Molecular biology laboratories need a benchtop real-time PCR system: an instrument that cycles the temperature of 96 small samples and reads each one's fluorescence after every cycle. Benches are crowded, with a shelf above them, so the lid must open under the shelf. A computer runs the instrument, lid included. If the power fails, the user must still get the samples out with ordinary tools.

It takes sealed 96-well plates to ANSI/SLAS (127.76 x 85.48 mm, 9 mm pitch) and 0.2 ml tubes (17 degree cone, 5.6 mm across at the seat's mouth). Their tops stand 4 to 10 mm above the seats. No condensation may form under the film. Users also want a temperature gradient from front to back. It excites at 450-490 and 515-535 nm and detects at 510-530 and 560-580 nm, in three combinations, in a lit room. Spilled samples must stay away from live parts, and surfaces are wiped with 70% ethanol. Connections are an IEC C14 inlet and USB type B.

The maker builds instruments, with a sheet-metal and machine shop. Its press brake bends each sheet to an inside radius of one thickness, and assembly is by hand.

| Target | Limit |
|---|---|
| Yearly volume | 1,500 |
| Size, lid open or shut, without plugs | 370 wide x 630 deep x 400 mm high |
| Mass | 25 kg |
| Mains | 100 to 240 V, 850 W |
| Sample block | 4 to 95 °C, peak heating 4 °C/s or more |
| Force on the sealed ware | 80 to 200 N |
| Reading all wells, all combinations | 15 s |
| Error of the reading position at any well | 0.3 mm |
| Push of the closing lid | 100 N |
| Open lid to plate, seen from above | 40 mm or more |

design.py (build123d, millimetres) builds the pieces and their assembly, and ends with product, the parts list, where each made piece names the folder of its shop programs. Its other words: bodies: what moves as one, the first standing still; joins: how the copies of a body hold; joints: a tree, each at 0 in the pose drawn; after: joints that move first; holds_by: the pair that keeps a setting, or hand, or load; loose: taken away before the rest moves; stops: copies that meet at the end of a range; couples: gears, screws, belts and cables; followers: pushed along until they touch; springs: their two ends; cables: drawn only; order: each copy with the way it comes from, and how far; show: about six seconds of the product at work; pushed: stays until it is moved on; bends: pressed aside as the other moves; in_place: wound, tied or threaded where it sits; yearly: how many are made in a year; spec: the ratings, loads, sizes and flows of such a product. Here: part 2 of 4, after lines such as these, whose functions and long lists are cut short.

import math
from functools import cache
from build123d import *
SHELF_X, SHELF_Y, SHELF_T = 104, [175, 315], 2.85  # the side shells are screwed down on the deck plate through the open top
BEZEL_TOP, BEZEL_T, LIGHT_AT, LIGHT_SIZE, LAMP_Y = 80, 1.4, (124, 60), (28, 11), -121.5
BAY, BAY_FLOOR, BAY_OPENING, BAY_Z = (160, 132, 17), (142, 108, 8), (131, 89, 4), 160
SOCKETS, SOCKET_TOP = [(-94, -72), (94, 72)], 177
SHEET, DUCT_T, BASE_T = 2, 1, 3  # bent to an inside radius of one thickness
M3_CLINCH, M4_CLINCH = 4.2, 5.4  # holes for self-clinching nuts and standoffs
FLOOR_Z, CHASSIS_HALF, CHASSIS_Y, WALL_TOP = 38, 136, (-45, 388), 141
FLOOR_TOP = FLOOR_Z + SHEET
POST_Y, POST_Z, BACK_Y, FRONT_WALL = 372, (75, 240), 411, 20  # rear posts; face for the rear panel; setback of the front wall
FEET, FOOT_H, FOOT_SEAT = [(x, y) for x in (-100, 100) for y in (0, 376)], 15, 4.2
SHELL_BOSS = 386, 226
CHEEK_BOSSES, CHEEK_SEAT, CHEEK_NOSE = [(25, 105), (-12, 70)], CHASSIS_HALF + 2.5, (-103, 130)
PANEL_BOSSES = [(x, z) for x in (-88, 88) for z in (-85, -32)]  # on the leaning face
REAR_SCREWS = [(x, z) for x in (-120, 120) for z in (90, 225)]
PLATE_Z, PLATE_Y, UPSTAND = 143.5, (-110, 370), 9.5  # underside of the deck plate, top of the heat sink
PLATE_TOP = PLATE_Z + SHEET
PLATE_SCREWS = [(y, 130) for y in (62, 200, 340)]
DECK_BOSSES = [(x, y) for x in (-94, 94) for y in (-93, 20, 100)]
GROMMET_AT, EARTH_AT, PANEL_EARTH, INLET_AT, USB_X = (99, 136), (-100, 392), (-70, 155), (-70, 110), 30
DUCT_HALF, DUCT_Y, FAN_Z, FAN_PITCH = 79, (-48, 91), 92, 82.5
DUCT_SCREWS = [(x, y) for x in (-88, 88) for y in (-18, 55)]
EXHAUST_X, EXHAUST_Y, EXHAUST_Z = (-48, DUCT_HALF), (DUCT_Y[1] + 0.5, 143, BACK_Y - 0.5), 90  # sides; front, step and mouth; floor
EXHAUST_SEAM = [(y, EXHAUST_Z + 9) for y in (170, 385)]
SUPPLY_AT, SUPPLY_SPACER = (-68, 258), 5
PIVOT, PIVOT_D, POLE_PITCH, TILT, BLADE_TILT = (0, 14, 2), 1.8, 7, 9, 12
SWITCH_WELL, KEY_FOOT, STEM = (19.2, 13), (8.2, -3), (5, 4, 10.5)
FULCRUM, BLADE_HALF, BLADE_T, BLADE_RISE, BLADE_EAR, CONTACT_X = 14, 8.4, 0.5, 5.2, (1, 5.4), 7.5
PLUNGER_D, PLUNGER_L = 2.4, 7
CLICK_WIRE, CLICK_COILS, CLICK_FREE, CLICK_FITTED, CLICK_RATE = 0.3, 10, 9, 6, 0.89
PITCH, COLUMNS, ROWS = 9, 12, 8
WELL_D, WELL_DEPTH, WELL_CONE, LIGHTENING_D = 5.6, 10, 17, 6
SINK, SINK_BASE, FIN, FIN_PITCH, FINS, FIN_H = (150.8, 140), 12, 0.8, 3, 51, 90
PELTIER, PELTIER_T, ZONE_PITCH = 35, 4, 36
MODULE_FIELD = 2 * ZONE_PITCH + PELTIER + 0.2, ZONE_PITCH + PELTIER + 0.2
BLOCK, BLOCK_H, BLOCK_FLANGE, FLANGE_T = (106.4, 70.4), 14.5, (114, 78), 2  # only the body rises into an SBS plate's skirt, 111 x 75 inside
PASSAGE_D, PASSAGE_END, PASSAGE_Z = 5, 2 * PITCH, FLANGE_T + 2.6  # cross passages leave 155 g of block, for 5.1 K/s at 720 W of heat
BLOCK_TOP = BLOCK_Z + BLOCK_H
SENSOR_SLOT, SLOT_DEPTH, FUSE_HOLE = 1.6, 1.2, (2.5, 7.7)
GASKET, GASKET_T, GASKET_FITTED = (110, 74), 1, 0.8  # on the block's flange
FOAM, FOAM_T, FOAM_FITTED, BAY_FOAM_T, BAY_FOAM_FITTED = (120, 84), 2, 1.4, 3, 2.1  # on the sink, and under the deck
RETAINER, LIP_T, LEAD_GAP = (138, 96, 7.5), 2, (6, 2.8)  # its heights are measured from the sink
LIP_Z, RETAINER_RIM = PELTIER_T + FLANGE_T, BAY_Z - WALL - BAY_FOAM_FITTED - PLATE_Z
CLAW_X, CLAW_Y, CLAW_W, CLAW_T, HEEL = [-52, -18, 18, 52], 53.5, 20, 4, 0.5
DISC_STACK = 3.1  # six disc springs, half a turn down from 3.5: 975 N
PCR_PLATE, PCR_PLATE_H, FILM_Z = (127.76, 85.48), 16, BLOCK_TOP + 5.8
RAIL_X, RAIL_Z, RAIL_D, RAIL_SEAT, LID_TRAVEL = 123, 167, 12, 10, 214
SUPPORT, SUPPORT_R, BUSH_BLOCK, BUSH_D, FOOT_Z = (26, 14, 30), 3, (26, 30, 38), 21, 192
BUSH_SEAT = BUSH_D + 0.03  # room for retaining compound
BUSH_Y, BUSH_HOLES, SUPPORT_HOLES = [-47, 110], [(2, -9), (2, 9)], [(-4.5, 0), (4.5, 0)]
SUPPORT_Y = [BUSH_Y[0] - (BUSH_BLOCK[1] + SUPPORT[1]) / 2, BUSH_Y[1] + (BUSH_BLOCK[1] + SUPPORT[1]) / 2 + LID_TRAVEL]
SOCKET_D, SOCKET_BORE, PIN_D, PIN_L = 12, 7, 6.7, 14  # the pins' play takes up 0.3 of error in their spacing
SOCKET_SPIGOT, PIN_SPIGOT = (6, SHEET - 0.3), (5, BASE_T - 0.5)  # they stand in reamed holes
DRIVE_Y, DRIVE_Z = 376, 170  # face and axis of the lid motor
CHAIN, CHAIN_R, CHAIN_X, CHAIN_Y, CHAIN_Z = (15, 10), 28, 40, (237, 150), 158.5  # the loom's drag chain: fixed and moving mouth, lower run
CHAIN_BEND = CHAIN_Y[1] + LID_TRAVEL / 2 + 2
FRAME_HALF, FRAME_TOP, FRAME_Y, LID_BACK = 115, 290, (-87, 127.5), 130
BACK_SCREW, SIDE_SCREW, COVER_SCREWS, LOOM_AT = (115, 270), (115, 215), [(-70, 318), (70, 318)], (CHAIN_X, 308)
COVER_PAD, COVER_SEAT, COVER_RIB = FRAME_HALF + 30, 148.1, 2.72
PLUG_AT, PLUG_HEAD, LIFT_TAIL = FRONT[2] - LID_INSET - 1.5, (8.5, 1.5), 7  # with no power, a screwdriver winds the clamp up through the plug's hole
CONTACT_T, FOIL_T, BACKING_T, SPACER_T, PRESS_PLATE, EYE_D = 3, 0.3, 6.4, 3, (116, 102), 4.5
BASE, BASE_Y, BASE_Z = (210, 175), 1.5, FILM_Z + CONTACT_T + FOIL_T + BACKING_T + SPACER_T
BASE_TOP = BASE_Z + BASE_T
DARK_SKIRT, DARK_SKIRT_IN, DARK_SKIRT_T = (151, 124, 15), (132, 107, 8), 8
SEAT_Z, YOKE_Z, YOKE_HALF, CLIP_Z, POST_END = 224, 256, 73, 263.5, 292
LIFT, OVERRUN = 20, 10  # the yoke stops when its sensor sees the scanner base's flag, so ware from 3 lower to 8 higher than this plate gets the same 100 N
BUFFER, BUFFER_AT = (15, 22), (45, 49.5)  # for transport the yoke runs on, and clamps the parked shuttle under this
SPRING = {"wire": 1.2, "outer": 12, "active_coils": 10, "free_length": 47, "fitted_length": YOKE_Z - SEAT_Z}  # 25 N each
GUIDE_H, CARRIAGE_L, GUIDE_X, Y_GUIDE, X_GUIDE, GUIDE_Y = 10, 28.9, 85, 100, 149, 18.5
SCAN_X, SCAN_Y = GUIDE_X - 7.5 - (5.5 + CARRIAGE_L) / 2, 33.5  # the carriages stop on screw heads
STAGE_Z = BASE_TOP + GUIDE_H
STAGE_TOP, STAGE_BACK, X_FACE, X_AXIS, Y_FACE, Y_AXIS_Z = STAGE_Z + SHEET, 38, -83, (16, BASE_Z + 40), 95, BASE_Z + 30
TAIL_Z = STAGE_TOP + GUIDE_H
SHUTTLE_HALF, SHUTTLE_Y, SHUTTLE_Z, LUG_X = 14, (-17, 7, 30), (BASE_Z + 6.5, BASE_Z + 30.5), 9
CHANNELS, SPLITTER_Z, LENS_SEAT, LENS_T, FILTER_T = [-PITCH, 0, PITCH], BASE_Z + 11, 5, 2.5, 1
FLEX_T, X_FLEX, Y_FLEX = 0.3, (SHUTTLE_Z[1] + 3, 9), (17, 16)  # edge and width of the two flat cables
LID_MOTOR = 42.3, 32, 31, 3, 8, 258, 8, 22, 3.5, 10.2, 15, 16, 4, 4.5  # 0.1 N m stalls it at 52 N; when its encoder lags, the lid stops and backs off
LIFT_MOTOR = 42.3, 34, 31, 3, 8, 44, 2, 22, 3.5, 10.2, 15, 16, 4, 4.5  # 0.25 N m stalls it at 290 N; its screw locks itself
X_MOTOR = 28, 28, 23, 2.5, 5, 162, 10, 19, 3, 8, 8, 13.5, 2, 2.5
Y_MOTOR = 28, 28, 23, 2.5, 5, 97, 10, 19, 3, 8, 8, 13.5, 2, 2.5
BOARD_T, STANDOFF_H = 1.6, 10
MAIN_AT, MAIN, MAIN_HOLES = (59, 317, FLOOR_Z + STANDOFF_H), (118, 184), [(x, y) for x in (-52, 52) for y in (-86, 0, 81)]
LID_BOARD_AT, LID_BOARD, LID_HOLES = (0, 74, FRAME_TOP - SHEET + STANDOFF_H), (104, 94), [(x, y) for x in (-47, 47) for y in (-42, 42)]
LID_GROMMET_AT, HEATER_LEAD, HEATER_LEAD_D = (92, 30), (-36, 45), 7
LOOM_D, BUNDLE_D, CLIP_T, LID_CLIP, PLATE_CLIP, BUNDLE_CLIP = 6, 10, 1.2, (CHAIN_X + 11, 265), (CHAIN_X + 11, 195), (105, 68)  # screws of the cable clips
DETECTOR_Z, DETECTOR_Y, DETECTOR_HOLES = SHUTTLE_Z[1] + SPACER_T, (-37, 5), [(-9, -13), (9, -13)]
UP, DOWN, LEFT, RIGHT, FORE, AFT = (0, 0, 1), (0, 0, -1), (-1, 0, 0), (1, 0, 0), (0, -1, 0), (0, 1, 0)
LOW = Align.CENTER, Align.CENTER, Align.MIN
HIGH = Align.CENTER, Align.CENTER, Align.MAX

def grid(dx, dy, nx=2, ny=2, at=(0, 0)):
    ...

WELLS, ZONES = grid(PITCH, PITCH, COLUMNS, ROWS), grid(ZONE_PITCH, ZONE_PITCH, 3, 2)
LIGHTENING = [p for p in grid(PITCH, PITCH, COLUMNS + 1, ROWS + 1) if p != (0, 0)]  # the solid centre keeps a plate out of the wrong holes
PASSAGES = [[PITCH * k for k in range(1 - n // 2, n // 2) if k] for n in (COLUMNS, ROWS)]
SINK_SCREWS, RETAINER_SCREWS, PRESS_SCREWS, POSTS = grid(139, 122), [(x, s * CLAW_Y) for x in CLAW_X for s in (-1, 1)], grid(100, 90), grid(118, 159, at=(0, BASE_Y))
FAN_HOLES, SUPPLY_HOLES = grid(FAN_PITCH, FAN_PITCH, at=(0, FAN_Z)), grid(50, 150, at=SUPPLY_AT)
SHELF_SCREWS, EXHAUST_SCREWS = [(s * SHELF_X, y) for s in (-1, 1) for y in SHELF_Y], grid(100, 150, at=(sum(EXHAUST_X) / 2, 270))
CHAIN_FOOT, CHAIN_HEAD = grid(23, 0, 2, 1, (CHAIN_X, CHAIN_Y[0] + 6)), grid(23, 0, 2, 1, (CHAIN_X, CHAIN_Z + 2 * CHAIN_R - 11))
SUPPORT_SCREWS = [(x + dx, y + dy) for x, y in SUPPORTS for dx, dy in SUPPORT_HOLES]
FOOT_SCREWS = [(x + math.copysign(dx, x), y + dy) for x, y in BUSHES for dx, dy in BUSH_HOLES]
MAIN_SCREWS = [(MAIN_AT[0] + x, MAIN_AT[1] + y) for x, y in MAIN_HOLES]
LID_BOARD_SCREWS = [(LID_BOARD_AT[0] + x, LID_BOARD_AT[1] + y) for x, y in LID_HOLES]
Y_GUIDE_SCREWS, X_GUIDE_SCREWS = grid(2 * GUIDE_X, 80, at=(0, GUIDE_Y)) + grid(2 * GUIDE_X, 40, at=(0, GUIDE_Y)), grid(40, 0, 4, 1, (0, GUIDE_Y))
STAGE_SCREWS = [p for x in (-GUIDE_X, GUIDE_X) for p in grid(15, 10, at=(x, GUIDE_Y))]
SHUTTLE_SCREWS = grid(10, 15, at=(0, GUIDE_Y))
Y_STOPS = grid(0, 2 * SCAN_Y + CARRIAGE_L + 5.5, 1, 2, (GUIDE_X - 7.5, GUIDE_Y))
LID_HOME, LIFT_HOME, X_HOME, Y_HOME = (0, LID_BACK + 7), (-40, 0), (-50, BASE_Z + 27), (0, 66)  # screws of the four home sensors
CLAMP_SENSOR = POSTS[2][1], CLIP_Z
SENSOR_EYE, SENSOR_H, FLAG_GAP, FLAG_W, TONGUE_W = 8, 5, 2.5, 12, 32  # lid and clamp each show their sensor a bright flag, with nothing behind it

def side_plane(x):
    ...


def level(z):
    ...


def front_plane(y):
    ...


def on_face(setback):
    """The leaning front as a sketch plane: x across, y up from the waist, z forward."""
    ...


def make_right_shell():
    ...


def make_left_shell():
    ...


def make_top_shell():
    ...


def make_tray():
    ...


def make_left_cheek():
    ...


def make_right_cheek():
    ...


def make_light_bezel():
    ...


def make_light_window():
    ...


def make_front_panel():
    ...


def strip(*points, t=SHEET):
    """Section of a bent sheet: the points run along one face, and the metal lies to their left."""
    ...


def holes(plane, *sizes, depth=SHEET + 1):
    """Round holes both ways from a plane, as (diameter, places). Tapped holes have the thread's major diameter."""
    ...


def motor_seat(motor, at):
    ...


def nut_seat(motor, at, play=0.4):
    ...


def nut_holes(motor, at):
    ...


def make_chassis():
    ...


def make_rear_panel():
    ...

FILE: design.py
def make_yoke():
    rim = FRAME_TOP - SHEET - LIFT - YOKE_Z  # the rims stop under the lid frame
    with BuildPart() as yoke:
        with BuildSketch(front_plane(BASE_Y)):
            add(strip((-YOKE_HALF, rim), (-YOKE_HALF, 0), (YOKE_HALF, 0), (YOKE_HALF, rim)))
        extrude(amount=BASE[1] / 2, both=True)
        add(holes(level(0), *nut_seat(LIFT_MOTOR, (0, 0)), (8.3, POSTS), (4.5, [BUFFER_AT])), mode=Mode.SUBTRACT)
        add(holes(side_plane(YOKE_HALF), (3, [(CLAMP_SENSOR[0], CLAMP_SENSOR[1] - YOKE_Z)])), mode=Mode.SUBTRACT)
    return yoke.part


def make_scanner_base():
    flag, eye = YOKE_HALF + SENSOR_H + FLAG_GAP + BASE_T, CLAMP_SENSOR[0] + SENSOR_EYE
    with BuildPart() as base:
        with BuildSketch(level(BASE_Z)):
            with Locations((0, BASE_Y)):
                RectangleRounded(*BASE, 1)
            RectangleRounded(COLUMNS * PITCH, ROWS * PITCH, 4, mode=Mode.SUBTRACT)
            with Locations((flag - 2.5 * BASE_T, eye + FLAG_W)):
                RectangleRounded(*BASE, BASE_T / 2, align=(Align.MIN, Align.MAX), mode=Mode.SUBTRACT)
        extrude(amount=BASE_T)
        with BuildSketch(front_plane(eye)):  # the clamp sensor's flag, bent up in the notched corner
            add(strip((flag - 4 * BASE_T, BASE_Z), (flag, BASE_Z), (flag, CLAMP_SENSOR[1]), t=BASE_T))
        extrude(amount=FLAG_W / 2, both=True)
        with BuildSketch(side_plane(GUIDE_X)):
            add(strip((BASE[1] / 2 - 10, BASE_Z), (Y_FACE, BASE_Z), (Y_FACE, Y_AXIS_Z + 16), t=BASE_T))
        extrude(amount=16, both=True)
        add(holes(level(BASE_Z), (3, Y_GUIDE_SCREWS + Y_STOPS + [Y_HOME]), (3.4, PRESS_SCREWS), (4.2, POSTS), (PIN_SPIGOT[0], SOCKETS), (12, [HEATER_LEAD])), mode=Mode.SUBTRACT)
        with Locations(*[(x, y, BASE_Z) for x, y in POSTS]):  # countersunk screws centre the posts, and lie flush over the deck
            Cone(4.5, 2.1, 2.4, align=LOW, mode=Mode.SUBTRACT)
        add(holes(front_plane(Y_FACE), *motor_seat(Y_MOTOR, (GUIDE_X, Y_AXIS_Z))), mode=Mode.SUBTRACT)
    return base.part


def make_stage():
    (y, z), end, front = X_AXIS, GUIDE_X + 14, SHUTTLE_Y[1] + 1.5
    with BuildPart() as stage:
        with BuildSketch(side_plane(end)):
            add(strip((front, STAGE_Z), (STAGE_BACK, STAGE_Z), (STAGE_BACK, z + 3)))
        extrude(amount=X_FACE + 8 - end)
        with BuildSketch(level(STAGE_Z)):
            Polygon((-end, front), (0, front), (0, STAGE_BACK - 5), (-end, STAGE_BACK - 5), align=None)
        extrude(amount=SHEET)
        with BuildSketch(level(z - 16)):  # the end of the flange turns forward and carries the motor
            add(strip((X_FACE + 40, STAGE_BACK), (X_FACE, STAGE_BACK), (X_FACE, y - 16)))
        extrude(amount=32)
        add(holes(level(STAGE_Z), (3.4, STAGE_SCREWS), (M3_CLINCH, X_GUIDE_SCREWS)), mode=Mode.SUBTRACT)
        add(holes(front_plane(STAGE_BACK), *nut_seat(Y_MOTOR, (GUIDE_X, Y_AXIS_Z)), (M3_CLINCH, [X_HOME])), mode=Mode.SUBTRACT)
        add(holes(side_plane(X_FACE), *motor_seat(X_MOTOR, X_AXIS)), mode=Mode.SUBTRACT)
    return stage.part


# ---------------------------------------------------------------- thermal stack
def well_radius(depth):
    return WELL_D / 2 - depth * math.tan(math.radians(WELL_CONE / 2))


def make_block():
    """Wells to the 0.2 ml tube's cone; it stands on z = 0."""
    with BuildPart() as block:
        with BuildSketch():
            RectangleRounded(*BLOCK_FLANGE, 3)
        extrude(amount=FLANGE_T)
        with BuildSketch(level(FLANGE_T)):
            Rectangle(*BLOCK)
            with Locations(*LIGHTENING):
                Circle(LIGHTENING_D / 2, mode=Mode.SUBTRACT)
        extrude(amount=BLOCK_H - FLANGE_T)
        with Locations(level(BLOCK_H - WELL_DEPTH)), Locations(*WELLS):
            Cone(well_radius(WELL_DEPTH), well_radius(0), WELL_DEPTH, align=LOW, mode=Mode.SUBTRACT)
        add(holes(front_plane(0), (PASSAGE_D, [(x, PASSAGE_Z) for x in PASSAGES[0]]), depth=BLOCK[1]), mode=Mode.SUBTRACT)
        for x in (-BLOCK[0] / 2, BLOCK[0] / 2):
            add(holes(side_plane(x), (PASSAGE_D, [(y, PASSAGE_Z) for y in PASSAGES[1]]), depth=BLOCK[0] / 2 - PASSAGE_END), mode=Mode.SUBTRACT)
        add(holes(level(0), (FUSE_HOLE[0], [(0, 0)]), depth=FUSE_HOLE[1]), mode=Mode.SUBTRACT)  # for the thermal fuse
        with BuildSketch():  # slots for its leads and for a thermistor under each zone
            with Locations((BLOCK_FLANGE[0] / 2, 0)):
                SlotCenterToCenter(BLOCK_FLANGE[0], SENSOR_SLOT)
            with Locations(*[(x, math.copysign(BLOCK_FLANGE[1] / 2, y)) for x, y in ZONES]):
                SlotCenterToCenter(BLOCK_FLANGE[1] - ZONE_PITCH + 6, SENSOR_SLOT, 90)
        extrude(amount=SLOT_DEPTH, mode=Mode.SUBTRACT)
    return block.part


def make_heat_sink():
    """Its face lies on z = 0."""
    with BuildPart() as sink:
        Box(*SINK, SINK_BASE, align=HIGH)
        with Locations((0, 0, -SINK_BASE)), GridLocations(FIN_PITCH, 0, FINS, 1):
            Box(FIN, SINK[1], FIN_H, align=HIGH)
        add(holes(level(0), (4, SINK_SCREWS), depth=9) + holes(level(0), (5, RETAINER_SCREWS), depth=10.3), mode=Mode.SUBTRACT)
        add(holes(front_plane(-SINK[1] / 2), (3, [(0, -SINK_BASE / 2)]), depth=9), mode=Mode.SUBTRACT)  # for the cut-out
    return sink.part


def make_retainer():
    """A closed tray round the block. Its lip bears on the block's flange and its heels on the sink (z = 0); the sprung screws between them clamp the modules with 3.9 kN, whatever the stack's height."""
    wall, end, sides = FOAM[1] / 2 + 0.4, SINK[1] / 2, [Location((x, 0, CLAW_T), (0, 0, turn)) for x in CLAW_X for turn in (0, 180)]
    with BuildPart(mode=Mode.PRIVATE) as claw:
        with BuildSketch():
            with Locations((0, wall)):
                Rectangle(CLAW_W, end - wall, align=(Align.CENTER, Align.MIN))
                Rectangle(CLAW_W - 8, 5, mode=Mode.SUBTRACT)
        extrude(amount=HEEL - CLAW_T, taper=1)
        with BuildSketch():
            with GridLocations(CLAW_W - 4, 0, 2, 1), Locations((0, end)):
                Rectangle(4, end - RETAINER[1] / 2 + 2, align=(Align.CENTER, Align.MAX))
        extrude(amount=RETAINER_RIM - CLAW_T, taper=1)
        with Locations((0, end - 1.6, -CLAW_T)):
            Box(CLAW_W - 1, 3, HEEL, align=LOW)
    with BuildPart() as frame:
        for size, z in ((RETAINER, RETAINER_RIM), ((FOAM[0] + 1.2, 2 * wall + 0.4, 5), FOAM_FITTED)):
            with BuildSketch(level(CLAW_T)):
                RectangleRounded(*size)
            extrude(amount=z - CLAW_T, taper=1)
        with Locations(*sides):
            add(claw.part)
        for size, start, z in ((BAY_OPENING, RETAINER_RIM, LIP_Z + LIP_T), ((BLOCK_FLANGE[0] + 0.8, BLOCK_FLANGE[1] + 0.8, 3), 0, LIP_Z),
                               ((GASKET[0] + 0.8, GASKET[1] + 0.8, 2), LIP_Z, LIP_Z + GASKET_FITTED), ((BLOCK[0] + 0.6, BLOCK[1] + 0.6, 2), LIP_Z, LIP_Z + LIP_T)):
            with BuildSketch(level(start)):
                RectangleRounded(*size)
            extrude(amount=z - start, taper=1, mode=Mode.SUBTRACT)
        with Locations(*[(x, math.copysign(wall, y)) for x, y in ZONES]):  # the leads leave here
            Box(LEAD_GAP[0], 8, LEAD_GAP[1], align=LOW, mode=Mode.SUBTRACT)
        add(holes(level(0), (5.5, RETAINER_SCREWS), depth=CLAW_T), mode=Mode.SUBTRACT)
    return frame.part


def gasket(outside, inside, thickness):
    with BuildPart() as body:
        with BuildSketch():
            RectangleRounded(*outside)
            RectangleRounded(*inside, mode=Mode.SUBTRACT)
        extrude(amount=thickness)
    return body.part


SINK_GASKET, BAY_GASKET = ((*FOAM, 5), (*MODULE_FIELD, 0.3), FOAM_T), (RETAINER, BAY_OPENING, BAY_FOAM_T)


def make_block_gasket():
    """Soft silicone, which only seals."""
    return gasket((*GASKET, 2), (BLOCK[0] + 0.2, BLOCK[1] + 0.2, 0.5), GASKET_T)


def make_sink_gasket():
    """Closed-cell silicone foam, which also locates the modules."""
    return gasket(*SINK_GASKET)


def make_bay_gasket():
    """Closed-cell silicone foam: spills stay in the bay, where they are wiped up."""
    return gasket(*BAY_GASKET)


def make_dark_skirt():
    """Black silicone foam round the heated plate, which dips into the bay against light and draught."""
    return gasket(DARK_SKIRT, DARK_SKIRT_IN, DARK_SKIRT_T)


@cache
def eyed_plate(thickness, eye=EYE_D):
    """A layer of the heated lid, with an eye over each well."""
    with BuildPart() as plate:
        with BuildSketch():
            RectangleRounded(*PRESS_PLATE, 8)
        extrude(amount=thickness)
        add(holes(level(0), (eye, WELLS), (3.4, PRESS_SCREWS), depth=thickness), mode=Mode.SUBTRACT)
    return plate.part


def make_contact_plate():
    with BuildPart() as plate:
        add(eyed_plate(CONTACT_T))
        with Locations(*PRESS_SCREWS):
            Cone(3.45, 1.7, 1.75, align=LOW, mode=Mode.SUBTRACT)
    return plate.part


def make_backing_plate():
    """Painted matt black, eyes too, so that the laminate does not fluoresce."""
    with BuildPart() as plate:
        add(eyed_plate(BACKING_T))
        add(holes(level(0), (HEATER_LEAD_D, [HEATER_LEAD]), depth=BACKING_T), mode=Mode.SUBTRACT)
    return plate.part


# ---------------------------------------------------------------- machined pieces
def make_rail_support():
    """Its blind bore opens to +y."""
    with BuildPart() as support:
        Box(*SUPPORT, align=LOW)
        fillet(support.edges().filter_by(Axis.Y), SUPPORT_R)
        add(holes(front_plane(SUPPORT[1] / 2), (RAIL_D, [(0, RAIL_Z - PLATE_TOP)]), depth=RAIL_SEAT), mode=Mode.SUBTRACT)
        add(holes(level(0), (4, SUPPORT_HOLES), depth=11), mode=Mode.SUBTRACT)
    return support.part


def make_bush_block():
    """Its top lies on z = 0."""
    with BuildPart() as block:
        Box(*BUSH_BLOCK, align=HIGH)
        add(holes(front_plane(0), (BUSH_SEAT, [(0, RAIL_Z - FOOT_Z)]), depth=BUSH_BLOCK[1]), mode=Mode.SUBTRACT)
        add(holes(level(0), (4, BUSH_HOLES), depth=11), mode=Mode.SUBTRACT)
    return block.part


def turned(*outline):
    """A body of revolution about z from its (diameter, z) corners."""
    with BuildPart() as body:
        with BuildSketch(Plane.XZ):
            Polygon(*[(d / 2, z) for d, z in outline], align=None)
        revolve()
    return body.part


SOCKET_L = SOCKET_TOP - PLATE_TOP
SOCKET_OUTLINE = [(SOCKET_D, 0), (SOCKET_D, SOCKET_L - 0.5), (SOCKET_D - 1, SOCKET_L)]
PIN_OUTLINE = [(PIN_D, 0), (PIN_D, PIN_L - 3), (4, PIN_L)]
POST_OUTLINE = [(d, z - BASE_TOP) for d, z in ((12, BASE_TOP), (12, SEAT_Z), (9.3, SEAT_Z), (9.3, YOKE_Z - OVERRUN), (7.9, YOKE_Z - OVERRUN), (7.9, POST_END - 0.5), (6.9, POST_END))]


def spigot(d, length):
    return [(d - 0.42, -length), (d - 0.02, 0.2 - length), (d - 0.02, 0)]


def make_socket():
    with BuildPart() as socket:
        add(turned((4, -SOCKET_SPIGOT[1]), *spigot(*SOCKET_SPIGOT), *SOCKET_OUTLINE, (SOCKET_BORE + 2, SOCKET_L), (SOCKET_BORE, SOCKET_L - 1), (SOCKET_BORE, SOCKET_L - 15), (0, SOCKET_L - 15), (0, 9.5), (4, 9.5)))
    return socket.part


def make_guide_pin():
    with BuildPart() as pin:
        add(turned((3, -PIN_SPIGOT[1]), *spigot(*PIN_SPIGOT), *PIN_OUTLINE, (0, PIN_L), (0, 6.5), (3, 6.5)))
    return pin.part


def make_post():
    with BuildPart() as post:
        add(turned((4, 0), *POST_OUTLINE, (0, POST_END - BASE_TOP), (0, 11), (4, 11)))
        add(ring(9, 6, 0.8).moved(Pos(0, 0, CLIP_Z - BASE_TOP - 0.1)), mode=Mode.SUBTRACT)  # groove for a DIN 6799 clip
    return post.part


def make_clamp_spring():
    return ring(SPRING["outer"], SPRING["outer"] - 2 * SPRING["wire"], SPRING["fitted_length"])


SLIT = Plane((0, 0, SPLITTER_Z), (1, 0, 0), (0, -1, -1))  # face of the beam splitters
SLIT_W, SLIT_HALF = 1.1, 4.2


def make_shuttle():
    """Three channels: the lamp shines down through lens, filter and splitter, and the well's light is turned forward."""
    (front, back, end), (low, top), (y, z) = SHUTTLE_Y, SHUTTLE_Z, X_AXIS
    with BuildPart() as body:
        with BuildSketch(side_plane(0)):
            Polygon((front, low), (back, low), (back, TAIL_Z), (end, TAIL_Z), (end, top), (front, top), align=None)
        extrude(amount=SHUTTLE_HALF, both=True)
        with Locations((LUG_X, y, top)):
            Box(SHUTTLE_HALF - LUG_X, 20, z + 7 - top, align=(Align.MIN, Align.CENTER, Align.MIN))
        with Locations(SLIT):
            with Locations((0, SLIT_HALF, 0)):
                Box(2 * SHUTTLE_HALF, 20, SLIT_W, align=(Align.CENTER, Align.MAX, Align.MAX), mode=Mode.SUBTRACT)
        axes, eyes = [(x, 0) for x in CHANNELS], [(x, SPLITTER_Z) for x in CHANNELS]
        add(holes(level(low), (5, axes), depth=top - low), mode=Mode.SUBTRACT)
        add(holes(level(top), (6.1, axes), depth=top - SPLITTER_Z - LENS_SEAT), mode=Mode.SUBTRACT)
        add(holes(front_plane(front), (5, eyes), depth=-front), mode=Mode.SUBTRACT)
        add(holes(front_plane(front), (6.1, eyes), depth=-front - LENS_SEAT), mode=Mode.SUBTRACT)
        add(holes(level(top), (3.4, SHUTTLE_SCREWS), (3, DETECTOR_HOLES), depth=8), mode=Mode.SUBTRACT)
        add(holes(side_plane(SHUTTLE_HALF), *nut_seat(X_MOTOR, X_AXIS, 0), depth=SHUTTLE_HALF - LUG_X), mode=Mode.SUBTRACT)
    return body.part


# ---------------------------------------------------------------- boards
def board(size, middle, *sizes):
    with BuildPart() as bare:
        with BuildSketch():
            with Locations(middle):
                RectangleRounded(*size, 2)
        extrude(amount=BOARD_T)
        add(holes(level(0), *sizes), mode=Mode.SUBTRACT)
    return bare.part


def make_main_board():
    return board(MAIN, (0, 0), (3.2, MAIN_HOLES))


def make_lid_board():
    return board(LID_BOARD, (0, 0), (3.2, LID_HOLES))


def make_detector_board():
    return board((2 * SHUTTLE_HALF, DETECTOR_Y[1] - DETECTOR_Y[0]), (0, sum(DETECTOR_Y) / 2), (3.2, DETECTOR_HOLES))


# ---------------------------------------------------------------- bought parts
HEADS = {("ISO4762", 2.5): (4.5, 2.5), ("ISO4762", 3): (5.5, 3), ("ISO4762", 4): (7, 4), ("ISO7380", 3): (5.7, 1.65), ("ISO7380", 4): (7.6, 2.2), ("ISO7380", 5): (9.5, 2.75), ("TAPPING", 3.5): (6.6, 2.9), ("TAPPING", 4.2): (8, 3.5)}
HEXAGONS = {("ISO4032", 2.5): (5, 2), ("ISO4032", 4): (7, 3.2), ("ISO4035", 3): (5.5, 1.5), ("ISO10511", 3): (5.5, 4), ("ISO10511", 4): (7, 5)}


@cache
def screw(kind, d, length):
    shank = [(0, -length), (0.8 * d, -length), (d, 0.1 * d - length)]
    if kind == "ISO10642":
        return turned(*shank, (d, -0.62 * d), (2.24 * d, 0), (0, 0))
    across, high = HEADS[kind, d]
    crown = [(across, high)] if kind == "ISO4762" else [(across, 0.3 * high), (0.55 * across, high)]
    with BuildPart() as body:
        add(turned(*shank, (d, 0), (across, 0), *crown, (0, high)))
        with BuildSketch(level(high)):
            RegularPolygon(0.3 * d, 6, major_radius=False)
        extrude(amount=-0.55 * high, mode=Mode.SUBTRACT)
    return body.part


@cache
def ring(outside, bore, high):
    with BuildPart() as body:
        with BuildSketch():
            Circle(outside / 2)
            if bore:
                Circle(bore / 2, mode=Mode.SUBTRACT)
        extrude(amount=high)
    return body.part


@cache
def block_of(*sizes):
    with BuildPart() as body:
        Box(*sizes, align=LOW)
    return body.part


@cache
def nut(kind, d):
    if kind == "CLINCH":
        shank, across, high = {3: (M3_CLINCH, 6.3, 1.5), 4: (M4_CLINCH, 7.9, 2)}[d]
        return turned((d, -0.9), (shank, -0.9), (shank, 0), (across, 0), (across, high), (d, high))
    flats, high = HEXAGONS[kind, d]
    with BuildPart() as body:
        with BuildSketch():
            RegularPolygon(flats / 2, 6, major_radius=False)
        extrude(amount=min(high, 0.8 * d))
        Cylinder(0.47 * flats, high, align=LOW)
        Hole(d / 2)
    return body.part


def hexagon_standoff():
    length, flats, stud, pitch = COVER_PAD - FRAME_HALF, 7, 8, 0.7
    with BuildPart() as body:
        Cylinder(0.59 * flats, length, align=LOW)
        chamfer(body.edges().filter_by(GeomType.CIRCLE), 0.08 * flats)
        with BuildSketch():
            RegularPolygon(flats / 2, 6, major_radius=False, rotation=30)
        extrude(amount=length, mode=Mode.INTERSECT)
        with Locations(level(length)):
            Hole(2, stud)
        Cylinder(2 - 0.65 * pitch, 1.5 * pitch, align=HIGH)
        with Locations(level(-1.5 * pitch)):
            Cylinder(2, stud - 1.5 * pitch, align=HIGH)
        chamfer(body.edges().group_by(Axis.Z)[0], 0.6 * pitch)
    return body.part


def grommet(bore, hole, across, flange, panel):
    with BuildPart() as body:
        with Locations((0, 0, flange / 2), (0, 0, -panel - flange / 2)):
            Cylinder(across / 2, flange)
        fillet(body.edges(), 0.4 * flange)
        Cylinder(hole / 2, panel, align=HIGH)
        Hole(bore / 2)
        fillet(body.edges().filter_by(GeomType.CIRCLE).filter_by(lambda e: abs(e.radius - bore / 2) < 0.01), 0.2 * flange)
    return body.part


def p_clip(d):
    """Its screw stands at the origin; the cable runs along y on the -x side."""
    with BuildPart() as clip:
        with BuildSketch(Plane.XZ):
            with Locations((5, 0)):
                Rectangle(d / 2 + 13, 2 * CLIP_T, align=(Align.MAX, Align.MIN))
            with Locations((-d / 2 - 8, d / 2 + CLIP_T + 0.01)):
                Circle(d / 2 + CLIP_T)
                Circle(d / 2, mode=Mode.SUBTRACT)
        extrude(amount=5, both=True)
        Hole(2.2)
    return clip.part


def thermostat():
    """TO-220 case; the screw stands at the origin."""
    with BuildPart() as body:
        with Locations((5, 0)):
            Box(16, 10, 1.3, align=LOW)
        with Locations((8.5, 0)):
            Box(9, 10, 4.5, align=LOW)
        Hole(1.75)
    return body.part


def lead_seal():
    """Fills a lead gap of the retainer, on the foam gasket."""
    inner, outer = BLOCK_FLANGE[1] / 2 + 0.5, FOAM[1] / 2
    return block_of(LEAD_GAP[0], outer - inner, LEAD_GAP[1] - FOAM_FITTED).moved(Pos(0, (inner + outer) / 2, FOAM_FITTED))


def disc_stack():
    """Two packets of three disc springs, drawn as one body."""
    h = DISC_STACK
    return turned((5.2, 0.06), (10, 0), (10, h / 2 - 0.06), (5.6, h / 2), (10, h / 2 + 0.06), (10, h), (5.2, h - 0.06))


def hole_plug():
    across, high = PLUG_HEAD
    with BuildPart() as plug:
        add(turned((0, high), (across, high - 0.3), (across, 0), (5.9, 0), (5.9, -0.4), (6.5, -3.1), (4.9, -7), (3.9, -7), (3.9, 0), (0, 0)))
        with Locations((0, 0, -0.8)), PolarLocations(0, 2, angular_range=180):
            Box(8, 1.2, 7, align=HIGH, mode=Mode.SUBTRACT)
    return plug.part


def chain_links(y, z, length):
    with BuildPart() as links:
        with BuildSketch(front_plane(y)):
            with Locations((CHAIN_X, z)):
                Rectangle(*CHAIN)
                Rectangle(CHAIN[0] - 3, CHAIN[1] - 3, mode=Mode.SUBTRACT)
        extrude(amount=-length)
    return links.part

def chain_foot():
    """The drag chain's fixed end; its rolling links are drawn among the cables."""
    with BuildPart() as end:
        add(chain_links(CHAIN_Y[0], CHAIN_Z, CHAIN_BEND - CHAIN_Y[0]))
        with Locations((CHAIN_X, CHAIN_FOOT[0][1], PLATE_TOP)):
            Box(CHAIN[0] + 16, 12, 2, align=LOW)
            Box(CHAIN[0], 12, CHAIN_Z - CHAIN[1] / 2 - PLATE_TOP, align=LOW)
        add(holes(level(PLATE_TOP), (3.4, CHAIN_FOOT)), mode=Mode.SUBTRACT)
    return end.part


def chain_head():
    with BuildPart() as end:
        add(chain_links(CHAIN_Y[1] - 6, CHAIN_Z + 2 * CHAIN_R, 6))
        with Locations(Plane((CHAIN_X, LID_BACK, CHAIN_HEAD[0][1]), RIGHT, AFT)):
            Box(CHAIN[0] + 16, 12, 2, align=LOW)
            with Locations((0, -5)):
                Box(CHAIN[0], 2, CHAIN_Y[1] - LID_BACK, align=LOW)
        add(holes(front_plane(LID_BACK), (3.4, CHAIN_HEAD)), mode=Mode.SUBTRACT)
    return end.part


def flex(plane, width, *corners):
    """A flat cable, bonded at both ends; the corners lie on its middle. Its loop rolls as the axis moves, but is drawn to go with the stage."""
    with BuildPart() as band:
        with BuildSketch(plane):
            with BuildLine():
                FilletPolyline(*corners, radius=abs(corners[2][1] - corners[1][1]) / 2 - 0.1)
            trace(line_width=FLEX_T)
        extrude(amount=width)
    return band.part


def x_flex():
    """On edge, from the shuttle's lug to the stage's flange."""
    lug, flange, turn = X_AXIS[0] + 10 + FLEX_T / 2, STAGE_BACK - SHEET - FLEX_T / 2, LUG_X - SCAN_X / 2 - 7
    return flex(level(X_FLEX[0]), X_FLEX[1], (SHUTTLE_HALF, lug), (turn, lug), (turn, flange), (20, flange))


def y_flex():
    """From the scanner base up to the back of the stage's flange."""
    base, flange, turn = BASE_TOP + FLEX_T / 2, STAGE_BACK + FLEX_T / 2, STAGE_BACK + SCAN_Y / 2 + 21
    return flex(side_plane(Y_FLEX[0]), Y_FLEX[1], (STAGE_BACK - 1, base), (turn, base), (turn, base + 20), (flange, base + 20), (flange, X_AXIS[1] + 2))


def e_clip():
    with BuildPart() as clip:
        add(ring(12, 6, 0.7))
        with Locations((0, 6)):
            Box(5.3, 12, 2, mode=Mode.SUBTRACT)
    return clip.part


def ring_terminal():
    with BuildPart() as lug:
        add(ring(8.5, 4.3, 0.8))
        with Locations((6, 0)):
            Box(6, 4, 0.8, align=LOW)
        with Locations(Location((13, 0, 2.45), (0, 90, 0))):
            Cylinder(2.45, 10.5)
    return lug.part


def motor_body(motor, tail=0):
    """Face on z = 0, body below."""
    side, length, pitch, thread, d = motor[:5]
    with BuildPart() as body:
        Box(side, side, length, align=HIGH)
        chamfer(body.edges().filter_by(Axis.Z), side / 10)
        Cylinder(11, 2, align=LOW)
        add(holes(level(0), (thread, grid(pitch, pitch)), depth=motor[13]), mode=Mode.SUBTRACT)
        Hole(d / 2 + 0.05, length - 4)
        if tail:
            Hole(2.55)
    return body.part


def motor_screw(motor, tail=0):
    """tail: the length of a slotted rear shaft."""
    length, (d, reach) = motor[1], motor[4:6]
    with BuildPart() as shaft:
        add(turned((0, 4 - length), (d, 4 - length), (d, reach), (0, reach)))
        if tail:
            with Locations((0, 0, -length - tail)):
                Cylinder(2.5, tail + 4, align=LOW)
                Box(5, 1, 2, align=LOW, mode=Mode.SUBTRACT)
    return shaft.part


def motor_nut(motor):
    """The flange stands on z = 0, the barrel goes down."""
    d, (flange, t, barrel, length) = motor[4], motor[7:11]
    with BuildPart() as nut:
        add(turned((d, t - length), (barrel, t - length), (barrel, 0), (flange, 0), (flange, t), (d, t)))
        add(holes(level(0), (motor[3] + 0.4, nut_holes(motor, (0, 0))), depth=t), mode=Mode.SUBTRACT)
    return nut.part


def guide_rail(length):
    """Miniature profile rail 9, along x."""
    with BuildPart() as rail:
        Box(length, 9, 6.5, align=LOW)
        with Locations(level(6.5)), GridLocations(20, 0, (length + 10) // 20, 1):
            CounterBoreHole(1.75, 3, 3.5)
    return rail.part


@cache
def carriage():
    with BuildPart() as body:
        with Locations((0, 0, GUIDE_H)):
            Box(CARRIAGE_L, 20, 8, align=HIGH)
        Box(CARRIAGE_L, 9.1, 6.55, align=LOW, mode=Mode.SUBTRACT)
        add(holes(level(GUIDE_H), (3, grid(10, 15)), depth=3), mode=Mode.SUBTRACT)
    return body.part


@cache
def home_sensor():
    """Its eye lies along -y from the screw and looks along +z."""
    with BuildPart() as body:
        with Locations((0, -SENSOR_EYE / 2)):
            Box(7, 15, 2, align=LOW)
        with Locations((0, -SENSOR_EYE)):
            Box(7, 6, SENSOR_H, align=LOW)
        Hole(1.6)
    return body.part


def fan_frame():
    with BuildPart() as frame:
        with BuildSketch(level(0), level(21)):
            RectangleRounded(92, 92, 4)
        extrude(amount=4)
        Cylinder(45.8, 25, align=LOW)
        Hole(44.1)
        Cylinder(18.5, 3, align=LOW)
        with PolarLocations(31, 4):
            Box(28, 4, 3, align=LOW)
        with Locations(*grid(FAN_PITCH, FAN_PITCH)):
            Hole(2.15)
    return frame.part


def fan_rotor():
    with BuildPart() as rotor:
        with Locations((0, 0, 3.4)):
            Cylinder(18.5, 21, align=LOW)
        with Locations((0, 0, 14)), PolarLocations(28, 7):
            Box(26, 24, 1.2, rotation=(40, 0, 0))
    return rotor.part


TERMINALS = [(104, -54.25 + 9.5 * k, 30.5) for k in range(9)]  # 3 x plus, 3 x minus, earth, neutral, live


def power_supply():
    with BuildPart() as supply:
        Box(225, 124, 1.5, align=LOW)
        with Locations((-8.5, 0)):
            Box(208, 124, 41, align=LOW)
        with Locations((103, TERMINALS[4][1])):
            Box(15, 87, 28, align=LOW)
        with Locations(*TERMINALS):
            Cylinder(3.3, 2.5, align=HIGH)
        add(holes(level(41), (60, [(-74, 0)]), depth=1), mode=Mode.SUBTRACT)
        add(holes(level(0), (4, grid(150, 50)), depth=4), mode=Mode.SUBTRACT)
    return supply.part


POLES = grid(0, POLE_PITCH, 1, 2)
SWITCH_ROCKER, SWITCH_BLADE = Pos(PIVOT) * Rot(0, -TILT, 0), Pos(PIVOT) * Pos(0, 0, -FULCRUM) * Rot(0, BLADE_TILT, 0)  # switched off
PLUNGER_TIP = (FULCRUM * math.cos(math.radians(BLADE_TILT)) - BLADE_T - PLUNGER_D / 2) / math.cos(math.radians(TILT + BLADE_TILT)) + PLUNGER_D / 2
CLICK_SEATS = PLUNGER_L - PLUNGER_TIP, PLUNGER_L - PLUNGER_TIP + CLICK_FITTED
INLET_TABS = [(-7, -15.5), (7, -15.5), (0, -11.5), *grid(8, POLE_PITCH, at=PIVOT)]  # live, neutral, earth, and the switch's four


def pole_chamber():
    """The room of one pole, with the blade's fulcrum between its fixed contact (at -x) and its rest. Fulcrum and contact lead to the pole's two tabs, and are drawn with the body."""
    def under_arm(x):
        return x, BLADE_RISE / math.cos(math.radians(BLADE_TILT)) - x * math.tan(math.radians(BLADE_TILT)) - FULCRUM

    half, floor = SWITCH_WELL[0] / 2, -FULCRUM - 1.5
    with BuildPart() as room:
        with BuildSketch(Plane.XZ):
            Polygon((0, 0), (0, -FULCRUM), (1, floor), (CONTACT_X, floor), under_arm(CONTACT_X), under_arm(half), (half, 0), align=None)
            mirror(about=Plane.YZ)
        extrude(amount=STEM[1] / 2 + 0.3, both=True)
        with Locations(*grid(0, BLADE_EAR[1] - 0.4, 1, 2)):
            Box(BLADE_EAR[0] + 0.3, 0.7, -floor, align=HIGH)
    return room.part


def inlet():
    """IEC 60320 C14 with fuse drawer and two-pole switch; the flange's back lies on z = 0."""
    with BuildPart() as body:
        for size, r, amount in (((31, 51.5), 2, 3), ((27.1, 47.1), 2.3, -24)):
            with BuildSketch():
                RectangleRounded(*size, r)
            extrude(amount=amount)
        with Locations((0, -13.5, 3)):
            Box(24.6, 16.6, 16.5, align=HIGH, mode=Mode.SUBTRACT)
        with Locations(level(-14)), Locations(*INLET_TABS[:3]):
            Box(2, 4, 15.5, align=LOW)
        with Locations(level(-24)), Locations(*INLET_TABS):
            Box(0.8, 4.8, 8, align=HIGH)
        with Locations((*PIVOT[:2], (SWITCH_ROCKER * Pos(-KEY_FOOT[0], 0, KEY_FOOT[1])).position.Z)):  # the floor stops the rocker both ways
            Box(*SWITCH_WELL, 9, align=LOW, mode=Mode.SUBTRACT)
        with Locations(PIVOT), Locations(*POLES):
            add(pole_chamber(), mode=Mode.SUBTRACT)
        with Locations(PIVOT), Locations(*grid(0, SWITCH_WELL[1], 1, 2)):
            Cylinder(PIVOT_D / 2, 2.4, rotation=(90, 0, 0))
        with Locations((0, 0.3, 3)):
            Box(23, 7, 0.6, align=LOW)
        with BuildSketch(Plane.XZ):
            for s in (1, -1):
                Polygon(*[(s * 13.25, -2.1), (s * 13.25, -9), (s * 14.5, -2.1)][::s], align=None)
        extrude(amount=4, both=True)
    return body.part


def rocker():
    """It turns on the well's two pins; each stem holds a spring and a plunger."""
    with BuildPart() as body:
        with BuildSketch(Plane.XZ):
            Polygon((-KEY_FOOT[0], KEY_FOOT[1]), KEY_FOOT, (8.8, 3.2), (0, 1.8), (-8.8, 3.2), align=None)
        extrude(amount=SWITCH_WELL[1] / 2 - 0.2, both=True)
        with Locations(*POLES):
            Box(*STEM, align=HIGH)
        with Locations(level(CLICK_SEATS[1])), Locations(*POLES):
            Cylinder(PLUNGER_D / 2 + 0.05, STEM[2], align=HIGH, mode=Mode.SUBTRACT)
        with Locations(*grid(0, SWITCH_WELL[1], 1, 2)):
            Cylinder(PIVOT_D / 2 + 0.03, 2.8, rotation=(90, 0, 0), mode=Mode.SUBTRACT)
    return body.part


def switch_plunger():
    with BuildPart() as plunger:
        with Locations((0, 0, PLUNGER_D / 2)):
            Cylinder(PLUNGER_D / 2, PLUNGER_L - PLUNGER_D / 2, align=LOW)
            Sphere(PLUNGER_D / 2)
    return plunger.part


def contact_blade():
    """A trough with two arms, on its fulcrum at the origin. Its ears locate it; the rocker's stem meets its walls, and so parts a stuck contact."""
    wall = (SWITCH_BLADE.inverse() * SWITCH_ROCKER * Pos(STEM[0] / 2, 0, -STEM[2])).position.X + BLADE_T
    with BuildPart() as blade:
        with BuildSketch(Plane.XZ):
            add(strip((-BLADE_HALF, BLADE_RISE), (-wall, BLADE_RISE), (-wall, 0), (wall, 0), (wall, BLADE_RISE), (BLADE_HALF, BLADE_RISE), t=BLADE_T))
        extrude(amount=STEM[1] / 2, both=True)
        Box(*BLADE_EAR, BLADE_T, align=LOW)
    return blade.part


def lamp():
    with BuildPart() as body:
        add([ring(5.8, 0, 1), ring(5, 0, 8.6)])
        fillet(body.edges().sort_by(Axis.Z)[-1], 2.4)
        Box(3, 0.5, 4, align=HIGH)
    return body.part


@cache
def lens():
    """Plano-convex, 6 across, f 10; the flat face lies on z = 0."""
    with BuildPart() as body:
        Cylinder(3, LENS_T, align=LOW)
        with Locations((0, 0, LENS_T - 5.2)):
            Sphere(5.2, mode=Mode.INTERSECT)
    return body.part


def pcr_plate():
    """Skirted low-profile SBS plate; z = 0 is the block's top. Its filled wells and their film are one solid."""
    top = FILM_Z - BLOCK_TOP
    with BuildPart() as plate:
        with BuildSketch(level(top)):
            RectangleRounded(*PCR_PLATE, 3)
        extrude(amount=-PCR_PLATE_H)
        with BuildSketch(level(top - 1.5)):
            RectangleRounded(PCR_PLATE[0] - 3, PCR_PLATE[1] - 3, 2)
        extrude(amount=-PCR_PLATE_H, mode=Mode.SUBTRACT)
        with Locations(*WELLS):
            add(turned((0, -9), (2 * well_radius(9), -9), (WELL_D, 0), (WELL_D, top), (0, top)))
    return plate.part


# ---------------------------------------------------------------- assembly
def on(plane, points, over=False):
    """Places on a plane, standing on it or turned over."""
    return [plane * Pos(p) * Rot(180 * over, 0, 0) for p in points]


def both_sides(x, points):
    return on(side_plane(x), points) + on(side_plane(-x), points, True)


def nut_screws(place, motor):
    return [place * Pos(x, y, motor[8]) * Rot(0, 0, 90 * (y == 0)) for x, y in nut_holes(motor, (0, 0))]


def motor_screws(place, motor, t=SHEET):
    return [place * Pos(x, y, t) for x, y in grid(motor[2], motor[2])]


LID_MOTOR_AT, LID_NUT_AT = Location((0, DRIVE_Y, DRIVE_Z), (90, 0, 0)), Location((0, LID_BACK, DRIVE_Z), (-90, 0, 0))
LIFT_MOTOR_AT, LIFT_NUT_AT = Location((0, 0, FRAME_TOP), (180, 0, 0)), Pos(0, 0, YOKE_Z + SHEET)
Y_MOTOR_AT, Y_NUT_AT = Location((GUIDE_X, Y_FACE, Y_AXIS_Z), (90, 0, 0)), Location((GUIDE_X, STAGE_BACK, Y_AXIS_Z), (-90, 0, 0))
X_MOTOR_AT, X_NUT_AT = side_plane(X_FACE) * Pos(X_AXIS), side_plane(SHUTTLE_HALF) * Pos(X_AXIS)
FAN_AT = Location((0, DUCT_Y[1] + 25, FAN_Z), (90, 0, 0))
SUPPLY_PLACE = Location((*SUPPLY_AT, FLOOR_TOP + SUPPLY_SPACER), (0, 0, 90))
INLET_PLACE = Location(Plane((INLET_AT[0], BACK_Y + SHEET, INLET_AT[1]), LEFT, AFT))
STEMS, BLADES = ([INLET_PLACE * place * Pos(p) for p in POLES] for place in (SWITCH_ROCKER, SWITCH_BLADE))
LAMP_AT = Location((LIGHT_AT[0], LAMP_Y, LIGHT_AT[1]), (90, 0, 0))
CUT_OUT_AT = Location((0, -SINK[1] / 2, PLATE_Z - SINK_BASE / 2), (90, 0, 0))
EARTHS = [Pos(*EARTH_AT, FLOOR_TOP), front_plane(BACK_Y) * Pos(PANEL_EARTH) * Rot(0, 0, 180)]
CLIPS = [Location(Plane((LID_CLIP[0], LID_BACK, LID_CLIP[1]), RIGHT, AFT)), Pos(*PLATE_CLIP, PLATE_TOP), Pos(*BUNDLE_CLIP, FRAME_TOP)]
COVER_STANDOFFS = both_sides(FRAME_HALF, [SIDE_SCREW])
HOMES = [Pos(*LID_HOME, PLATE_TOP) * Rot(0, 0, 90), *on(level(FRAME_TOP - SHEET), [LIFT_HOME], True), Pos(*Y_HOME, BASE_TOP), front_plane(STAGE_BACK - SHEET) * Pos(X_HOME) * Rot(0, 0, -90)]
CLAMP_SENSOR_AT = Location(Plane((YOKE_HALF, *CLAMP_SENSOR), UP, RIGHT))
LAMP_SEATS = on(level(SPLITTER_Z + LENS_SEAT), [(x, 0) for x in CHANNELS])
DIODE_SEATS = on(front_plane(-LENS_SEAT), [(x, SPLITTER_Z) for x in CHANNELS])
OVER_FILTER, OVER_LENS = Pos(0, 0, FILTER_T), Pos(0, 0, FILTER_T + LENS_T)
RAIL_Y = SUPPORT_Y[0] + SUPPORT[1] / 2 - RAIL_SEAT + 0.2, SUPPORT_Y[1] - SUPPORT[1] / 2 + RAIL_SEAT - 0.2
BUTTON, CAP, SUNK, TAPPING = "ISO7380", "ISO4762", "ISO10642", "TAPPING"
SCREWS = {  # standard, thread, length, places; the retainer's, and those in the lid and its drive that have no lock nut, are set with threadlocker
    "Foot screw": (CAP, 4, 35, on(level(FOOT_H - FOOT_SEAT), FEET, True)),
    "Supply screw": (BUTTON, 4, 10, on(level(FLOOR_Z), SUPPLY_HOLES, True)),
    "Clip screw": (BUTTON, 4, 8, [p * Pos(0, 0, 2 * CLIP_T) for p in CLIPS]),
    "Cut-out screw": (BUTTON, 3, 6, [CUT_OUT_AT * Pos(0, 0, 1.3)]),
    "Duct screw": (BUTTON, 4, 6, on(level(FLOOR_TOP + DUCT_T), DUCT_SCREWS)),
    "Fan screw": (BUTTON, 4, 12, on(front_plane(DUCT_Y[1] - DUCT_T), FAN_HOLES)),
    "Main board screw": (BUTTON, 3, 8, on(level(MAIN_AT[2] + BOARD_T), MAIN_SCREWS)),
    "Panel screw": (TAPPING, 4.2, 13, on(on_face(FRONT_WALL + SHEET), PANEL_BOSSES, True)),
    "Cheek screw": (BUTTON, 4, 8, both_sides(CHEEK_SEAT, CHEEK_BOSSES)),
    "Cheek nose screw": (TAPPING, 3.5, 9.5, both_sides(-CHASSIS_HALF, [CHEEK_NOSE])),
    "Shell screw": (TAPPING, 4.2, 16, both_sides(SHEET - CHASSIS_HALF, [SHELL_BOSS])),
    "Shelf screw": (BUTTON, 4, 8, on(level(PLATE_TOP + SHELF_T), SHELF_SCREWS)),
    "Exhaust screw": (BUTTON, 4, 6, on(level(PLATE_TOP), EXHAUST_SCREWS)),
    "Seam screw": (BUTTON, 3, 5, on(side_plane(EXHAUST_X[0]), EXHAUST_SEAM, True) + on(side_plane(EXHAUST_X[1]), EXHAUST_SEAM)),
    "Chain screw": (BUTTON, 3, 6, on(level(PLATE_TOP + 2), CHAIN_FOOT) + on(front_plane(LID_BACK + 2), CHAIN_HEAD, True)),
    "Buffer screw": (BUTTON, 4, 6, on(level(YOKE_Z + SHEET), [BUFFER_AT])),
    "Rear screw": (BUTTON, 4, 8, on(front_plane(BACK_Y + SHEET), REAR_SCREWS, True)),
    "Deck plate screw": (BUTTON, 4, 8, both_sides(CHASSIS_HALF + SHEET, PLATE_SCREWS)),
    "Sink screw": (BUTTON, 4, 8, on(level(PLATE_TOP), SINK_SCREWS)),
    "Retainer screw": (BUTTON, 5, 16, on(level(PLATE_Z + CLAW_T + 1 + DISC_STACK), RETAINER_SCREWS)),
    "Deck screw": (TAPPING, 4.2, 13, on(level(PLATE_Z), DECK_BOSSES, True)),
    "Socket screw": (BUTTON, 4, 8, on(level(PLATE_Z - 0.8), SOCKETS, True)),
    "Support screw": (BUTTON, 4, 10, on(level(PLATE_Z), SUPPORT_SCREWS, True)),
    "Lid motor screw": (CAP, 3, 6, motor_screws(LID_MOTOR_AT, LID_MOTOR)),
    "Lid nut screw": (CAP, 3, 10, nut_screws(LID_NUT_AT, LID_MOTOR)),
    "Lid foot screw": (BUTTON, 4, 10, on(level(FOOT_Z + SHEET), FOOT_SCREWS)),
    "Lid back screw": (BUTTON, 4, 8, both_sides(FRAME_HALF, [BACK_SCREW])),
    "Cover screw": (BUTTON, 4, 8, on(front_plane(LID_BACK + COVER_RIB), COVER_SCREWS, True)),
    "Cover side screw": (BUTTON, 4, 8, both_sides(COVER_SEAT, [SIDE_SCREW])),
    "Lid board screw": (BUTTON, 3, 8, on(level(LID_BOARD_AT[2] + BOARD_T), LID_BOARD_SCREWS)),
    "Lift motor screw": (CAP, 3, 6, motor_screws(LIFT_MOTOR_AT, LIFT_MOTOR)),
    "Lift nut screw": (CAP, 3, 10, nut_screws(LIFT_NUT_AT, LIFT_MOTOR)),
    "Post screw": (SUNK, 4, 10, on(level(BASE_Z), POSTS, True)),
    "Pin screw": (BUTTON, 3, 8, on(level(BASE_TOP + 0.5), SOCKETS)),
    "Heater screw": (SUNK, 3, 18, on(level(FILM_Z), PRESS_SCREWS, True)),  # they slide in the base under wave washers as the plate grows
    "Y guide screw": (CAP, 3, 6, on(level(BASE_TOP + 3), Y_GUIDE_SCREWS)),
    "Y stop screw": (CAP, 3, 4, on(level(BASE_TOP), Y_STOPS)),
    "Y motor screw": (CAP, 2.5, 5, motor_screws(Y_MOTOR_AT, Y_MOTOR, BASE_T)),
    "Y nut screw": (CAP, 2.5, 8, nut_screws(Y_NUT_AT, Y_MOTOR)),
    "Stage screw": (CAP, 3, 5, on(level(STAGE_TOP + 0.5), STAGE_SCREWS)),
    "X guide screw": (CAP, 3, 8, on(level(STAGE_TOP + 3), X_GUIDE_SCREWS)),
    "X motor screw": (CAP, 2.5, 4, motor_screws(X_MOTOR_AT, X_MOTOR)),
    "X nut screw": (CAP, 2.5, 8, nut_screws(X_NUT_AT, X_MOTOR)),
    "Shuttle screw": (BUTTON, 3, 8, on(level(SHUTTLE_Z[1]), SHUTTLE_SCREWS)),
    "Detector screw": (BUTTON, 3, 10, on(level(DETECTOR_Z + BOARD_T), DETECTOR_HOLES)),
    "Sensor screw": (CAP, 3, 6, [p * Pos(0, 0, 2) for p in (*HOMES, CLAMP_SENSOR_AT)]),
}


def behind(screws, grip):
    """Where the nuts of these screws stand, a grip below their heads."""
    return [place * Pos(0, 0, -grip) * Rot(180, 0, 0) for place in (SCREWS[screws][3] if isinstance(screws, str) else screws)]


CLINCH, LOCK, PLAIN = "CLINCH", "ISO10511", "ISO4032"
NUTS = {  # standard, thread, places
    "Foot nut": (CLINCH, 4, behind("Foot screw", FLOOR_TOP - FOOT_H + FOOT_SEAT)),
    "Duct nut": (CLINCH, 4, behind("Duct screw", DUCT_T + SHEET)),
    "Cheek nut": (CLINCH, 4, behind("Cheek screw", CHEEK_SEAT - CHASSIS_HALF + SHEET)),
    "Rear nut": (CLINCH, 4, behind("Rear screw", 2 * SHEET)),
    "Deck plate nut": (CLINCH, 4, behind("Deck plate screw", 2 * SHEET)),
    "Lid back nut": (CLINCH, 4, behind(SCREWS["Lid back screw"][3] + COVER_STANDOFFS, 2 * SHEET)),
    "Cover nut": (CLINCH, 4, behind("Cover screw", COVER_RIB + SHEET)),
    "Clip nut": (CLINCH, 4, behind(CLIPS, SHEET)),
    "Sensor nut": (CLINCH, 3, behind([HOMES[k] for k in (0, 1, 3)], SHEET)),
    "X guide nut": (CLINCH, 3, behind("X guide screw", 3 + SHEET)),
    "Shelf nut": (CLINCH, 4, behind("Shelf screw", SHELF_T + SHEET)),
    "Exhaust nut": (CLINCH, 4, behind("Exhaust screw", SHEET + DUCT_T)),
    "Seam nut": (CLINCH, 3, behind("Seam screw", 2 * DUCT_T)),
    "Chain nut": (CLINCH, 3, behind("Chain screw", 2 + SHEET)),
    "Heater nut": ("ISO4035", 3, on(level(BASE_TOP + 0.5), PRESS_SCREWS)),
    "Fan nut": (LOCK, 4, behind("Fan screw", DUCT_T + 4)),
    "Lid lock nut": (LOCK, 3, behind("Lid nut screw", LID_MOTOR[8] + SHEET)),
    "Lift lock nut": (LOCK, 3, behind("Lift nut screw", LIFT_MOTOR[8] + SHEET)),
    "Y flange nut": (PLAIN, 2.5, behind("Y nut screw", Y_MOTOR[8] + SHEET)),
    "Earth nut": (PLAIN, 4, [p * Pos(0, 0, 1.3) for p in EARTHS]),
}
FASTENERS = {**SCREWS, **NUTS}


def fitted(name):
    *size, places = FASTENERS[name]
    return [place * (screw if name in SCREWS else nut)(*size) for place in places]


if __name__ == "__main__":
    support, bush_block, post, spring = make_rail_support(), make_bush_block(), make_post(), make_clamp_spring()
    foot = turned((9, 0), (17, 0), (20, FOOT_H), (4.3, FOOT_H), (4.3, FOOT_H - FOOT_SEAT), (9, FOOT_H - FOOT_SEAT))
    large_grommet = grommet(24, 30, 37, 2.2, SHEET)
    post_bush = turned((8, -9), (10.08, -9), (10.08, 0), (15, 0), (15, 1), (8, 1))  # sold oversize for a 10 mm hole
    assembly = Compound(children=[
        make_chassis(),  # Chassis-1
        make_tray(),  # Tray-1
        make_right_shell(),  # Right shell-1
        make_left_shell(),  # Left shell-1
        make_top_shell(),  # Top shell-1
        make_left_cheek(),  # Left cheek-1
        make_right_cheek(),  # Right cheek-1
        make_light_bezel(),  # Light bezel-1
        make_light_window(),  # Light window-1
        LAMP_AT * lamp(),  # Status lamp-1
        make_front_panel(),  # Front panel-1
        make_rear_panel(),  # Rear panel-1
        INLET_PLACE * inlet(),  # Mains inlet-1
